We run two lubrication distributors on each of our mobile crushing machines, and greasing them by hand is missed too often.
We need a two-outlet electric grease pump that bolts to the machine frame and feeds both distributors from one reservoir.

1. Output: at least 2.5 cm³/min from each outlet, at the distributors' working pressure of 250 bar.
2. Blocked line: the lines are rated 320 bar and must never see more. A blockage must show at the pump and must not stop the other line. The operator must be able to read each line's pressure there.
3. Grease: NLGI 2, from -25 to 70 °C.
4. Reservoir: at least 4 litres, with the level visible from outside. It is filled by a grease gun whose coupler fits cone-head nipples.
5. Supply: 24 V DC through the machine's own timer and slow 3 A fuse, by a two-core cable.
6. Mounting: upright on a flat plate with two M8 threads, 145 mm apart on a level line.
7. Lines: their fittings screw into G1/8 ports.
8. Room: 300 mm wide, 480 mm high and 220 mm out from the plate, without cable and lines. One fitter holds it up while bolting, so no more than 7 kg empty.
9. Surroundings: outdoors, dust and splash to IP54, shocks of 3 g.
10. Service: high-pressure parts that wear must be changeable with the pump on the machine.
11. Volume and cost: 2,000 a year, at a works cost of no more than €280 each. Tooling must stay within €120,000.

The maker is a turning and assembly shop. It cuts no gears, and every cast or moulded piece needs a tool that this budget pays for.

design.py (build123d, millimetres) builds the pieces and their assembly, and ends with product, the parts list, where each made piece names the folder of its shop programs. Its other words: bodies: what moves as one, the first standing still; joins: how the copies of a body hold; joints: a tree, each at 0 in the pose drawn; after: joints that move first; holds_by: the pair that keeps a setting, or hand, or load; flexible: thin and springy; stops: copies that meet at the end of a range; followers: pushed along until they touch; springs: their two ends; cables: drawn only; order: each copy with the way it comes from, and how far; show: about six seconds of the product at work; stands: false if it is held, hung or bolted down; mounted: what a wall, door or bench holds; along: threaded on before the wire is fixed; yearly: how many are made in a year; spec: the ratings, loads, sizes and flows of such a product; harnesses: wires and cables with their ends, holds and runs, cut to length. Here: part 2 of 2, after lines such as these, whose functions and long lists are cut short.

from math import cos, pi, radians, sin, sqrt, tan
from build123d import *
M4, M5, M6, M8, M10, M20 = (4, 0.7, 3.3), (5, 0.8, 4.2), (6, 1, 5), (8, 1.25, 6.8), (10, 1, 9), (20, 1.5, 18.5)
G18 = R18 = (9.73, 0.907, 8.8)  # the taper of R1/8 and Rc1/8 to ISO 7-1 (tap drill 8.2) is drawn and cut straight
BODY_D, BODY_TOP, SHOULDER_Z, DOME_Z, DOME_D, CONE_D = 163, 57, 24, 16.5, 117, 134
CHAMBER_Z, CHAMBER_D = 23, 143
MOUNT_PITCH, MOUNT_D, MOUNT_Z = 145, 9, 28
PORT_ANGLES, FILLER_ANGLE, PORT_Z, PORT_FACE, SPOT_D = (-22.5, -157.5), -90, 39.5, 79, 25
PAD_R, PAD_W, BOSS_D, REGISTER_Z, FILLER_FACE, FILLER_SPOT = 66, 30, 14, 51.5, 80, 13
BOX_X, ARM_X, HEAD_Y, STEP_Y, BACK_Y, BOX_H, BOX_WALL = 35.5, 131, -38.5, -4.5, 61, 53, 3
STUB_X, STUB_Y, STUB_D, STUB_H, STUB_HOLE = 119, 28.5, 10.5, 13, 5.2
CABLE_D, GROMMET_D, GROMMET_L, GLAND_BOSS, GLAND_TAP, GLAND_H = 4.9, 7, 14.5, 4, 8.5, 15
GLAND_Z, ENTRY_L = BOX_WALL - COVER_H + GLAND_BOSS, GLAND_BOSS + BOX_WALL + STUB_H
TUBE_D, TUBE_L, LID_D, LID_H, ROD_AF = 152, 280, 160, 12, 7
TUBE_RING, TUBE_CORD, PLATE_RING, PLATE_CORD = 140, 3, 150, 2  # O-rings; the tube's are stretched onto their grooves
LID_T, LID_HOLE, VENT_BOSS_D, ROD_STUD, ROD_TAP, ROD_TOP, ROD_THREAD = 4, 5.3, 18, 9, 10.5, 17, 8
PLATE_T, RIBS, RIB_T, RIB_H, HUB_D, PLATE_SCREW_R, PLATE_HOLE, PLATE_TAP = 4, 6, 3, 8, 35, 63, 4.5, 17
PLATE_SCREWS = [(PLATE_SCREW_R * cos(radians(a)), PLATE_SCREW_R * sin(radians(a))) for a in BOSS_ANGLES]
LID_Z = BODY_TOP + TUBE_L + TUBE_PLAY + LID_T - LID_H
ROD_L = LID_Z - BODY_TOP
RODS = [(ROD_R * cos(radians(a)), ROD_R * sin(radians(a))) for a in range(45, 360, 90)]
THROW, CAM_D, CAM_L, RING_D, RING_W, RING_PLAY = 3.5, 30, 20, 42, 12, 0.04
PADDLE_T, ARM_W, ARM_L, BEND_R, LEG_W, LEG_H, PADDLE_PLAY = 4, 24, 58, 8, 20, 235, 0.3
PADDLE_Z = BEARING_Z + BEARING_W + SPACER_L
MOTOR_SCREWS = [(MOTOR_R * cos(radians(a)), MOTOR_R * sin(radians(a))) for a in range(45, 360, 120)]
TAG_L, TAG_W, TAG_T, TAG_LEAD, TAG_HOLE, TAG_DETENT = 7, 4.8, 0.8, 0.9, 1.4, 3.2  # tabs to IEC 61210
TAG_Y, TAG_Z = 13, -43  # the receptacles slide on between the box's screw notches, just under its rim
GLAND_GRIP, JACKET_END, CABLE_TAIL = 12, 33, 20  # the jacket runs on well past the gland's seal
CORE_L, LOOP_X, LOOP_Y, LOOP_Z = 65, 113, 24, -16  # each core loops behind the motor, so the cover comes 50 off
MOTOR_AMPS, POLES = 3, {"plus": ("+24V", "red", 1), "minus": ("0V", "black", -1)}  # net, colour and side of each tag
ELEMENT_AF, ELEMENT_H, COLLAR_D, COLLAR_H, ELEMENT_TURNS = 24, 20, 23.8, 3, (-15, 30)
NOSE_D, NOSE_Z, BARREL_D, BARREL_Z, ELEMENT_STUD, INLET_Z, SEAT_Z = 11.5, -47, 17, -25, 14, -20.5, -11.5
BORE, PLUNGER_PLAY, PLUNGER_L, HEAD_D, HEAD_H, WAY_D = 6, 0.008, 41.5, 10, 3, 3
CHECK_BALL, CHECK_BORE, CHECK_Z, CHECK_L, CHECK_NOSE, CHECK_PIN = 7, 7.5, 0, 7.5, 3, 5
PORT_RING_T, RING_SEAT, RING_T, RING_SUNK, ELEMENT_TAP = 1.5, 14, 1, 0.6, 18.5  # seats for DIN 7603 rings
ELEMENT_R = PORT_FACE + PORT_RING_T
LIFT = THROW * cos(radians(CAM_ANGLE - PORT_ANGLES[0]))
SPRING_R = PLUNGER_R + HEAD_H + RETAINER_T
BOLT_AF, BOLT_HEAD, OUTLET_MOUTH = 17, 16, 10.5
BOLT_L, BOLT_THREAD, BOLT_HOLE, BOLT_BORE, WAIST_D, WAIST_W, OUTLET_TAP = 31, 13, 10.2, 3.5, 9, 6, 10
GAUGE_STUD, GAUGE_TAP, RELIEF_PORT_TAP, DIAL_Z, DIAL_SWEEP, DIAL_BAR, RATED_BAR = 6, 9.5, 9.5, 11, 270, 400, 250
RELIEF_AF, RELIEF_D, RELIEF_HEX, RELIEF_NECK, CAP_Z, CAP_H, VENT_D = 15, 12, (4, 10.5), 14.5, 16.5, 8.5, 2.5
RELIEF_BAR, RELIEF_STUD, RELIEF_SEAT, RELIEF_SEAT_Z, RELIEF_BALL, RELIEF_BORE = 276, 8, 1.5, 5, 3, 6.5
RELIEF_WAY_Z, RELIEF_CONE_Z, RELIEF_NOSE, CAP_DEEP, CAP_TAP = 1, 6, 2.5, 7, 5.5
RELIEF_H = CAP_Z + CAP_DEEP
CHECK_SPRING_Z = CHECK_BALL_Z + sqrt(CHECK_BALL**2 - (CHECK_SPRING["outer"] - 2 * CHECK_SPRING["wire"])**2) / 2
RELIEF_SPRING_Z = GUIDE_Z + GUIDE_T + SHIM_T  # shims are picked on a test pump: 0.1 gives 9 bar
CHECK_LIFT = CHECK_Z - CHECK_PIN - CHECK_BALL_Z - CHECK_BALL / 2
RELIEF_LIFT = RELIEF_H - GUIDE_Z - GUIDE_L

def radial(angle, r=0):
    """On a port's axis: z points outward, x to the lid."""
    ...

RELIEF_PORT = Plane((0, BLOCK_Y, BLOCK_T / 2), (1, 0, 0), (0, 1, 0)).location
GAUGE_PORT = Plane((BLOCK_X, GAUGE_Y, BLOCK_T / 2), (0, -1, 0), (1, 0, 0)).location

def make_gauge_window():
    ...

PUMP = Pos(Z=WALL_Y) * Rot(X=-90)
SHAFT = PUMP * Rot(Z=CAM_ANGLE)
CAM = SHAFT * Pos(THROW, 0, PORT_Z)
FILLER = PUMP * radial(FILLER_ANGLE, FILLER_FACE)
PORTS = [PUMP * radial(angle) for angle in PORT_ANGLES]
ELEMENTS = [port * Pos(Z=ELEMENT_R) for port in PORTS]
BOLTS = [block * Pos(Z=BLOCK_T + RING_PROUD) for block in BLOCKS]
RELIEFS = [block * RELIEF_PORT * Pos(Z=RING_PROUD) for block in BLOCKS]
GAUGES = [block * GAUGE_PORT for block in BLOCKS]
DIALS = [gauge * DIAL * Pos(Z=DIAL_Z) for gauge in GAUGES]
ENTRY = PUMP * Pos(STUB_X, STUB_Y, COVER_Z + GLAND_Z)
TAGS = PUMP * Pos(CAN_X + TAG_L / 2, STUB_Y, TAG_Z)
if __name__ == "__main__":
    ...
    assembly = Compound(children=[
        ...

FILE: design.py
        *[d * Pos(Z=2.5) * make_gauge_window() for d in DIALS],  # Gauge window
    ])


def at(place, z=0, x=0, y=0):
    return list((place * Pos(x, y, z)).position)


def way(place, z=1, x=0):
    return list((place * Pos(x, 0, z)).position - place.position)


def copies(name, count):
    return [f"{name}-{n + 1}" for n in range(count)]


def put(place, travel, *names):
    """A step of assembly along the z of a place; a negative travel comes from below."""
    return {"put": list(names), "from": way(place, 1 if travel > 0 else -1), "travel": abs(travel)}


def thread(size, z0, z1, male=True, xy=(0, 0), place=Pos()):
    return {"male": male, "d": size[0], "pitch": size[1], "from": at(place, z0, *xy), "to": at(place, z1, *xy)}


def made(name, material, finish, *threads):
    return {name: {"folder": name.lower().replace(" ", "_"), "material": material, "finish": finish, "threads": list(threads)}}


def bought(name, material, finish, grams, *threads):
    return {"bought": name, "material": material, "finish": finish, "grams": grams, "threads": list(threads)}


ORANGE, SALMON, GREEN, PURPLE = "#f59c00 paint", "#e8955c paint", "#08b868 paint", "#7038d0 paint"
YELLOW, GREY = "gold", "#7d7d78 paint"
FREE_CUTTING, CASE_STEEL, BEARING_STEEL = "free-cutting steel 11SMnPb30", "case-hardening steel 16MnCr5", "bearing steel 100Cr6"
TEMPERED = "alloy steel 42CrMo4"  # bar as sold: quenched and tempered, 30 HRC
# Shaft, flange and tags are ordered to these sizes, and the output bearing for 500 N across
MOTOR = "worm gear motor 24 V 40 W, 22 rpm, 8 N m, keyed shaft 10 mm, with thermal cut-out"
GAUGE = "pressure gauge 60, 0 to 400 bar, R1/8 below"
NEEDLE = DIAL_SWEEP * RATED_BAR / DIAL_BAR
LOCKED = [("Motor screw", 3, "Gearmotor-1"), ("Cover screw", 5, "Motor box-1"), ("Tie rod", 4, "Body-1"), ("Plate screw", 4, "Body-1")]

product = {
    "name": "Two-outlet electric grease pump",
    "yearly": 2000,
    "stands": False,
    "mounted": ["Body-1"],
    "pieces": {
        **made("Body", "aluminium A356", ORANGE,
               *[thread(M6, BODY_TOP, BODY_TOP - ROD_TAP, False, xy) for xy in RODS],
               *[thread(M4, REGISTER_Z, BODY_TOP - PLATE_TAP, False, xy) for xy in PLATE_SCREWS],
               *[thread(M20, PORT_FACE, PAD_R, False, place=radial(a)) for a in PORT_ANGLES],
               thread(M10, FILLER_FACE, CHAMBER_D / 2 - 1, False, place=radial(FILLER_ANGLE))),
        **made("Motor box", "aluminium A380", ORANGE),
        **made("Cover", "aluminium A380", SALMON),
        **made("Cover gasket", "foam", "black rubber"),  # closed-cell nitrile, self-adhesive
        **made("Tube", "PC", "translucent #eef7fb plastic"),  # UV-stabilised; the level shows through it
        **made("Lid", "aluminium A380", SALMON),
        **made("Tie rod", FREE_CUTTING, YELLOW, thread(M6, 0, -ROD_STUD), thread(M5, ROD_L + ROD_TOP - ROD_THREAD, ROD_L + ROD_TOP)),
        **made("Perforated plate", "aluminium A380", "aluminium"),
        **made("Paddle", "structural steel S355", "zinc steel"),
        **made("Wiper", "rubber NBR", "black rubber"),
        **made("Eccentric", CASE_STEEL, "steel"),
        **made("Cam ring", BEARING_STEEL, "steel"),
        **made("Spacer", FREE_CUTTING, "steel"),
        **made("Element body", CASE_STEEL, GREEN, thread(M20, 0, -ELEMENT_STUD), thread(M10, ELEMENT_H, ELEMENT_H - ELEMENT_TAP, False)),
        **made("Plunger", BEARING_STEEL, "steel"),
        **made("Spring retainer", FREE_CUTTING, "steel"),
        **made("Check screw", FREE_CUTTING, "steel", thread(M10, CHECK_NOSE, CHECK_L)),
        **made("Hollow bolt", TEMPERED, PURPLE, thread(M10, BOLT_THREAD - BOLT_L, -BOLT_L),
               thread(G18, BOLT_HEAD, BOLT_HEAD - OUTLET_TAP, False)),
        **made("Sleeve", TEMPERED, PURPLE),
        **made("Valve block", FREE_CUTTING, ORANGE, thread(M10, 0, -RELIEF_PORT_TAP, False, place=RELIEF_PORT),
               thread(R18, 0, -GAUGE_TAP, False, place=GAUGE_PORT)),
        **made("Relief body", CASE_STEEL, "zinc steel", thread(M10, 0, -RELIEF_STUD), thread(M10, RELIEF_NECK, RELIEF_H - RELIEF_NOSE)),
        **made("Relief cap", FREE_CUTTING, "zinc steel", thread(M10, 0, CAP_TAP, False)),
        **made("Ball guide", FREE_CUTTING, "zinc steel"),
        **made("Return spring", "spring steel", "steel"),
        **made("Check spring", "spring steel", "steel"),
        **made("Relief spring", "stainless steel 304", "stainless steel"),
        "Gearmotor": bought(MOTOR, "aluminium", "zinc steel", 1000,
                            *[thread(M6, -BOX_WALL, -BOX_WALL - 14, False, xy) for xy in MOTOR_SCREWS]),
        "Motor tags": bought(MOTOR, "brass", "brass", 0.4),
        "Motor shaft": bought(MOTOR, "steel", "steel", 85, thread(M6, PADDLE_Z + PADDLE_T, PADDLE_Z + PADDLE_T + 10.5)),
        "Gauge": bought(GAUGE, "stainless steel 304", GREY, 130, thread(R18, 0, -GAUGE_STUD)),
        "Gauge dial": bought(GAUGE, "aluminium", "#e6fbff paint", 3),
        "Gauge pointer": bought(GAUGE, "aluminium", "black paint", 0.2),
        "Gauge window": bought(GAUGE, "PC", "clear", 4),
        "Shaft seal": bought("rotary shaft seal 12 x 22 x 7, type A, nbr", "rubber", "black rubber", 4.1),
        "Key": bought("parallel key DIN6885 A 3 x 3 x 16, steel C45", "steel C45", "steel", 1.1),
        "Circlip": bought("shaft circlip DIN 471 30 x 1.5, groove 28.6 x 1.6", "spring steel", "blackened steel", 3.2) | {"flexible": True},
        "Shaft washer": bought("large or penny washer ISO7093 M6, 18 x 1.6, zinc steel", "mild steel", "zinc steel", 2.8),
        "Screw sealing ring": bought("flat sealing ring DIN 7603 6 x 10 x 1, copper, for M6", "copper", "copper", 0.4),
        "Port sealing ring": bought("flat sealing ring DIN 7603 20 x 24 x 1.5, copper, for M20", "copper", "copper", 1.8),
        "Sealing ring": bought("flat sealing ring DIN 7603 10 x 13.5 x 1, soft iron, for M10", "soft iron", "zinc steel", 0.5),
        "Filling nipple": bought("grease nipple M10x1, DIN 71412 A, straight", "zinc steel", "zinc steel", 6.1, thread(M10, 0, -5.5)),
        "Breather": bought("hooded vent plug G1/8, open bore 5", "brass", "brass", 12, thread(G18, 0, -8)),
        "Cable gland": bought("brass cable gland M8 x 1.25, cable 3.5 to 5.5 mm, IP68", "brass", "nickel-plated", 8, thread(M8, 0, -6)),
        "Cable grommet": bought("rubber sleeve grommet for a 5 mm cable", "rubber", "black rubber", 0.2),
        "Relief shim": bought("shim ring 3 x 6 x 0.5, stainless, DIN 988", "stainless steel 304", "stainless steel", 0.1),
        "Tube O-ring": {"bought": f"ORING {TUBE_RING}x{TUBE_CORD}", "material": "rubber NBR"},
        "Plate O-ring": {"bought": f"ORING {PLATE_RING}x{PLATE_CORD}", "material": "rubber NBR"},
        "Bearing inner ring": {"bought": "BEARING 6000"},
        "Bearing outer ring": {"bought": "BEARING 6000"},
        "Check ball": {"bought": f"BALL {CHECK_BALL}"},
        "Relief ball": {"bought": f"BALL {RELIEF_BALL}", "material": "stainless steel 440C"},
        "Motor screw": {"bought": "ISO4762 M6x30"},
        "Cover screw": {"bought": "ISO4762 M4x14", "finish": "zinc steel"},
        "Plate screw": {"bought": "ISO4762 M4x14", "finish": "zinc steel"},
        "Shaft nut": {"bought": "ISO7040 M6"},
        "Dome nut": {"bought": "DIN1587 M5", "finish": YELLOW},
    },
    "bodies": {
        "frame": ["Body-1"],
        "shaft": ["Motor shaft-1", "Key-1", "Eccentric-1", *copies("Circlip", 2), *copies("Spacer", 2),
                  "Bearing inner ring-1", "Paddle-1", "Wiper-1", "Shaft washer-1", "Shaft nut-1"],
        "ring": ["Cam ring-1"],
    },
    "joins": [["Shaft seal-1", "Body-1", "press"], ["Bearing outer ring-1", "Perforated plate-1", "press"], ["Wiper-1", "Paddle-1", "snap"],
              ["Cable grommet-1", "Cover-1", "press"], ["Cover gasket-1", "Cover-1", "glue"],
              *[["Tube-1", f"Tube O-ring-{n}", "press"] for n in (1, 2)],
              *[[f"Spring retainer-{n}", f"Plunger-{n}", "press"] for n in (1, 2)],
              *[[f"Gauge window-{n}", f"Gauge-{n}", "crimp"] for n in (1, 2)],
              ["Motor box-1", "Body-1", "glue"], ["Filling nipple-1", "Body-1", "glue"],
              *[[screw, seat, "glue"] for name, count, seat in LOCKED for screw in copies(name, count)],
              *[[nut, rod, "glue"] for nut, rod in zip(copies("Dome nut", 4), copies("Tie rod", 4))],
              *[[f"{screw}-{n}", f"{seat}-{n}", "glue"] for n in (1, 2)
                for screw, seat in (("Relief cap", "Relief body"), ("Check screw", "Element body"), ("Gauge", "Valve block"))]],
    "joints": [{"name": "drive", "type": "hinge", "on": "frame", "moves": "shaft", "at": at(PUMP), "axis": way(PUMP)},
               {"name": "ring", "type": "hinge", "on": "shaft", "moves": "ring", "at": at(CAM), "axis": way(CAM)}],
    "stops": [], "followers": [], "springs": [],
    "harnesses": [{  # threaded, clamped and crimped in the loose cover; plugged on the motor as the cover is offered up
        "name": "Supply", "after": "Cable grommet-1",
        "ends": {  # the cable runs on for 3 m to the machine's timer and slow 3 A fuse, both in the red core
            "machine": {"by": "open", "at": at(ENTRY, -ENTRY_L - CABLE_TAIL), "out": way(ENTRY)},
            "jacket": {"by": "strip", "at": at(ENTRY, JACKET_END), "along": way(ENTRY)},
            **{pole: {"on": "Motor tags-1", "by": f"flag {TAG_W}", "at": at(TAGS, TAG_W / 2, TAG_LEAD, side * TAG_Y), "out": way(TAGS),
                      "row": way(TAGS, 0, 1), "fitted_in_place": True, "keyed": f"{colour} core on the tag marked {pole}"}
               for pole, (_, colour, side) in POLES.items()}},
        "holds": {"gland": {"by": "Cable gland-1", "at": at(ENTRY, GLAND_GRIP), "along": way(ENTRY)}},
        "runs": [["machine", CABLE_TAIL + ENTRY_L + GLAND_GRIP, "gland", JACKET_END - GLAND_GRIP, "jacket"],
                 *[["jacket", CORE_L, at(PUMP, LOOP_Z, LOOP_X, STUB_Y + side * LOOP_Y), pole] for pole, (_, _, side) in POLES.items()]],
        "cables": [{"kind": "2x0.75 thin-wall PUR vehicle cable", "d": CABLE_D, "from": "machine", "to": "jacket",
                    "cores": [[net, str(n), str(n), colour, MOTOR_AMPS] for n, (net, colour, _) in enumerate(POLES.values(), 1)]}],
        "wires": [[net, f"jacket.{n}", f"{pole}.1", f"0.75 mm2 thin wall {colour}", MOTOR_AMPS]  # the cable's own cores
                  for n, (pole, (net, colour, _)) in enumerate(POLES.items(), 1)]}],
    "order": [
        {"put": ["Body-1"]}, put(PUMP, 60, "Shaft seal-1"), put(FILLER, 20, "Filling nipple-1"), put(PUMP, -20, "Motor box-1"),
        put(PUMP, -150, "Gearmotor-1", "Motor tags-1", "Motor shaft-1"),
        put(PUMP, 80, *copies("Screw sealing ring", 3)), put(PUMP, 100, *copies("Motor screw", 3)),
        {"put": ["Key-1"], "path": [way(SHAFT, 0, 10), way(SHAFT, 60)]},
        {"group": "cam", "steps": [{"put": ["Eccentric-1"]}, put(PUMP, -10, "Circlip-1"), put(PUMP, 25, "Cam ring-1"), put(PUMP, 10, "Circlip-2")]},
        *[put(PUMP, 60, name) for name in ("@cam", "Spacer-1", "Plate O-ring-1", "Perforated plate-1", "Tube O-ring-1")],
        put(PUMP, 40, "Bearing inner ring-1", "Bearing outer ring-1"), put(PUMP, 40, *copies("Plate screw", 4)),  # the shaft centres the plate
        *[put(PUMP, 60, name) for name in ("Spacer-2", "Paddle-1", "Shaft washer-1", "Shaft nut-1")],
        put(PUMP, 300, "Wiper-1"), put(PUMP, 300, "Tube-1"), put(PUMP, 300, *copies("Tie rod", 4)),
        {"group": "lid", "steps": [{"put": ["Lid-1"]}, put(PUMP, -20, "Tube O-ring-2"), put(PUMP, 20, "Breather-1")]},
        put(PUMP, 30, "@lid"), put(PUMP, 20, *copies("Dome nut", 4)),
        {"group": "cover", "steps": [{"put": ["Cover-1"]}, put(PUMP, 20, "Cover gasket-1"), put(PUMP, 30, "Cable gland-1"),
                                     put(PUMP, -20, "Cable grommet-1")]},
        put(PUMP, -50, "@cover"), put(PUMP, -30, *copies("Cover screw", 5)),
    ],
    "show": [{"move": {"drive": 360 * turn + angle} | moves, "seconds": seconds, "steady": True}
             for turn, needle in enumerate((NEEDLE / 2, NEEDLE))
             for angle, seconds, moves in ((60, 0.5, {"check 2": CHECK_LIFT}), (120, 0.5, {"check 2": 0, "pointer 2": needle}),
                                           (180, 0.5, {"check 1": CHECK_LIFT}), (240, 0.5, {"check 1": 0, "pointer 1": needle}), (360, 1, {}))],
    "spec": {"volts": 24, "watts": 40, "ip": 54, "size": [266, 436, 198], "grams": 5500, "mates": [["Body-1", f"holes {MOUNT_PITCH}"]],
             "work": [], "loads": [{"joint": "drive", "newton_metres": 8}],
             "flows": [{"of": "air", "in": at(PUMP, LID_Z + LID_H + 7.5, 5), "out": at(PUMP, LID_Z - 10)}]},
}

for n, port, element, bolt, relief, gauge, dial in zip((1, 2), PORTS, ELEMENTS, BOLTS, RELIEFS, GAUGES, DIALS):  # the two outlets
    plunger, check, valve, pointer = (f"{name} {n}" for name in ("plunger", "check", "relief", "pointer"))
    rings = copies("Sealing ring", 4 * n)[-4:]
    product["bodies"] |= {plunger: [f"Plunger-{n}", f"Spring retainer-{n}"], check: [f"Check ball-{n}"],
                          valve: [f"Relief ball-{n}", f"Ball guide-{n}", f"Relief shim-{n}"], pointer: [f"Gauge pointer-{n}"]}
    for name, place, travel, spring, fixed, moving in (
            (plunger, port, [-THROW - LIFT, THROW - LIFT], "Return", ELEMENT_R + BARREL_Z, SPRING_R),
            (check, element, [0, CHECK_LIFT], "Check", CHECK_Z, CHECK_SPRING_Z),
            (valve, relief, [0, RELIEF_LIFT], "Relief", RELIEF_H, RELIEF_SPRING_Z)):
        product["joints"] += [{"name": name, "type": "slide", "on": "frame", "moves": name, "at": at(place, moving), "axis": way(place), "range": travel}]
        product["springs"] += [{"copy": f"{spring} spring-{n}", "from": ["frame", at(place, fixed)], "to": [name, at(place, moving)]}]
    product["joints"] += [{"name": pointer, "type": "hinge", "on": "frame", "moves": pointer, "at": at(dial), "axis": way(dial, -1),
                           "range": [0, DIAL_SWEEP], "holds_by": "load"}]
    product["followers"] += [{"joint": plunger, "between": [f"Plunger-{n}", "Cam ring-1"], "toward": -1}]
    product["stops"] += [{"joint": check, "at": 0, "between": [f"Check ball-{n}", f"Element body-{n}"]},
                         {"joint": check, "at": CHECK_LIFT, "between": [f"Check ball-{n}", f"Check screw-{n}"]},
                         {"joint": valve, "at": 0, "between": [f"Relief ball-{n}", f"Relief body-{n}"]},
                         {"joint": valve, "at": RELIEF_LIFT, "between": [f"Ball guide-{n}", f"Relief cap-{n}"]}]
    product["order"] += [
        {"group": plunger, "steps": [{"put": [f"Plunger-{n}"]}, put(port, 50, f"Spring retainer-{n}")]},
        {"group": f"element {n}", "steps": [
            {"put": [f"Element body-{n}"]},
            *[put(port, 40, f"{name}-{n}") for name in ("Check ball", "Check spring", "Check screw")],
            put(port, -50, f"Return spring-{n}"), put(port, -50, f"@{plunger}")]},
        {"group": f"block {n}", "steps": [
            {"put": [f"Valve block-{n}"]}, put(port, -10, rings[1]), put(port, 10, rings[2]), put(relief, 10, rings[3]),
            *[put(relief, 30, f"{name}-{n}") for name in ("Relief body", "Relief ball", "Ball guide", "Relief shim", "Relief spring", "Relief cap")],
            put(gauge, 20, *[f"Gauge{part}-{n}" for part in ("", " dial", " pointer", " window")])]},
        *[put(port, 70, name) for name in (f"Port sealing ring-{n}", f"@element {n}", rings[0], f"Sleeve-{n}", f"@block {n}", f"Hollow bolt-{n}")]]
    spec = product["spec"]
    spec["mates"] += [[f"Hollow bolt-{n}", "G1/8 port", at(bolt, BOLT_HEAD), way(bolt)]]
    spec["work"] += [{"drive": "drive", "by": "motor", "out": plunger, "travel": 2 * THROW, "newtons": RATED_BAR / 10 * pi / 4 * BORE**2, "rated": 8000}]
    spec["loads"] += [{"in": f"{name}-{n}", "bar": RELIEF_BAR} for name in ("Element body", "Hollow bolt", "Sleeve", "Valve block")]
    spec["flows"] += [{"of": "grease", "bar": RATED_BAR, "in": at(element, SEAT_Z - 2.5), "out": at(bolt, BOLT_HEAD - 2),
                       "open": {check: CHECK_LIFT}, "shut": {check: 0}},
                      {"of": "grease", "bar": RELIEF_BAR, "in": at(relief, -RELIEF_STUD - 1), "out": at(relief, sum(RELIEF_HEX) / 2, 0, -RELIEF_D / 2),
                       "open": {valve: RELIEF_LIFT}, "shut": {valve: 0}}]
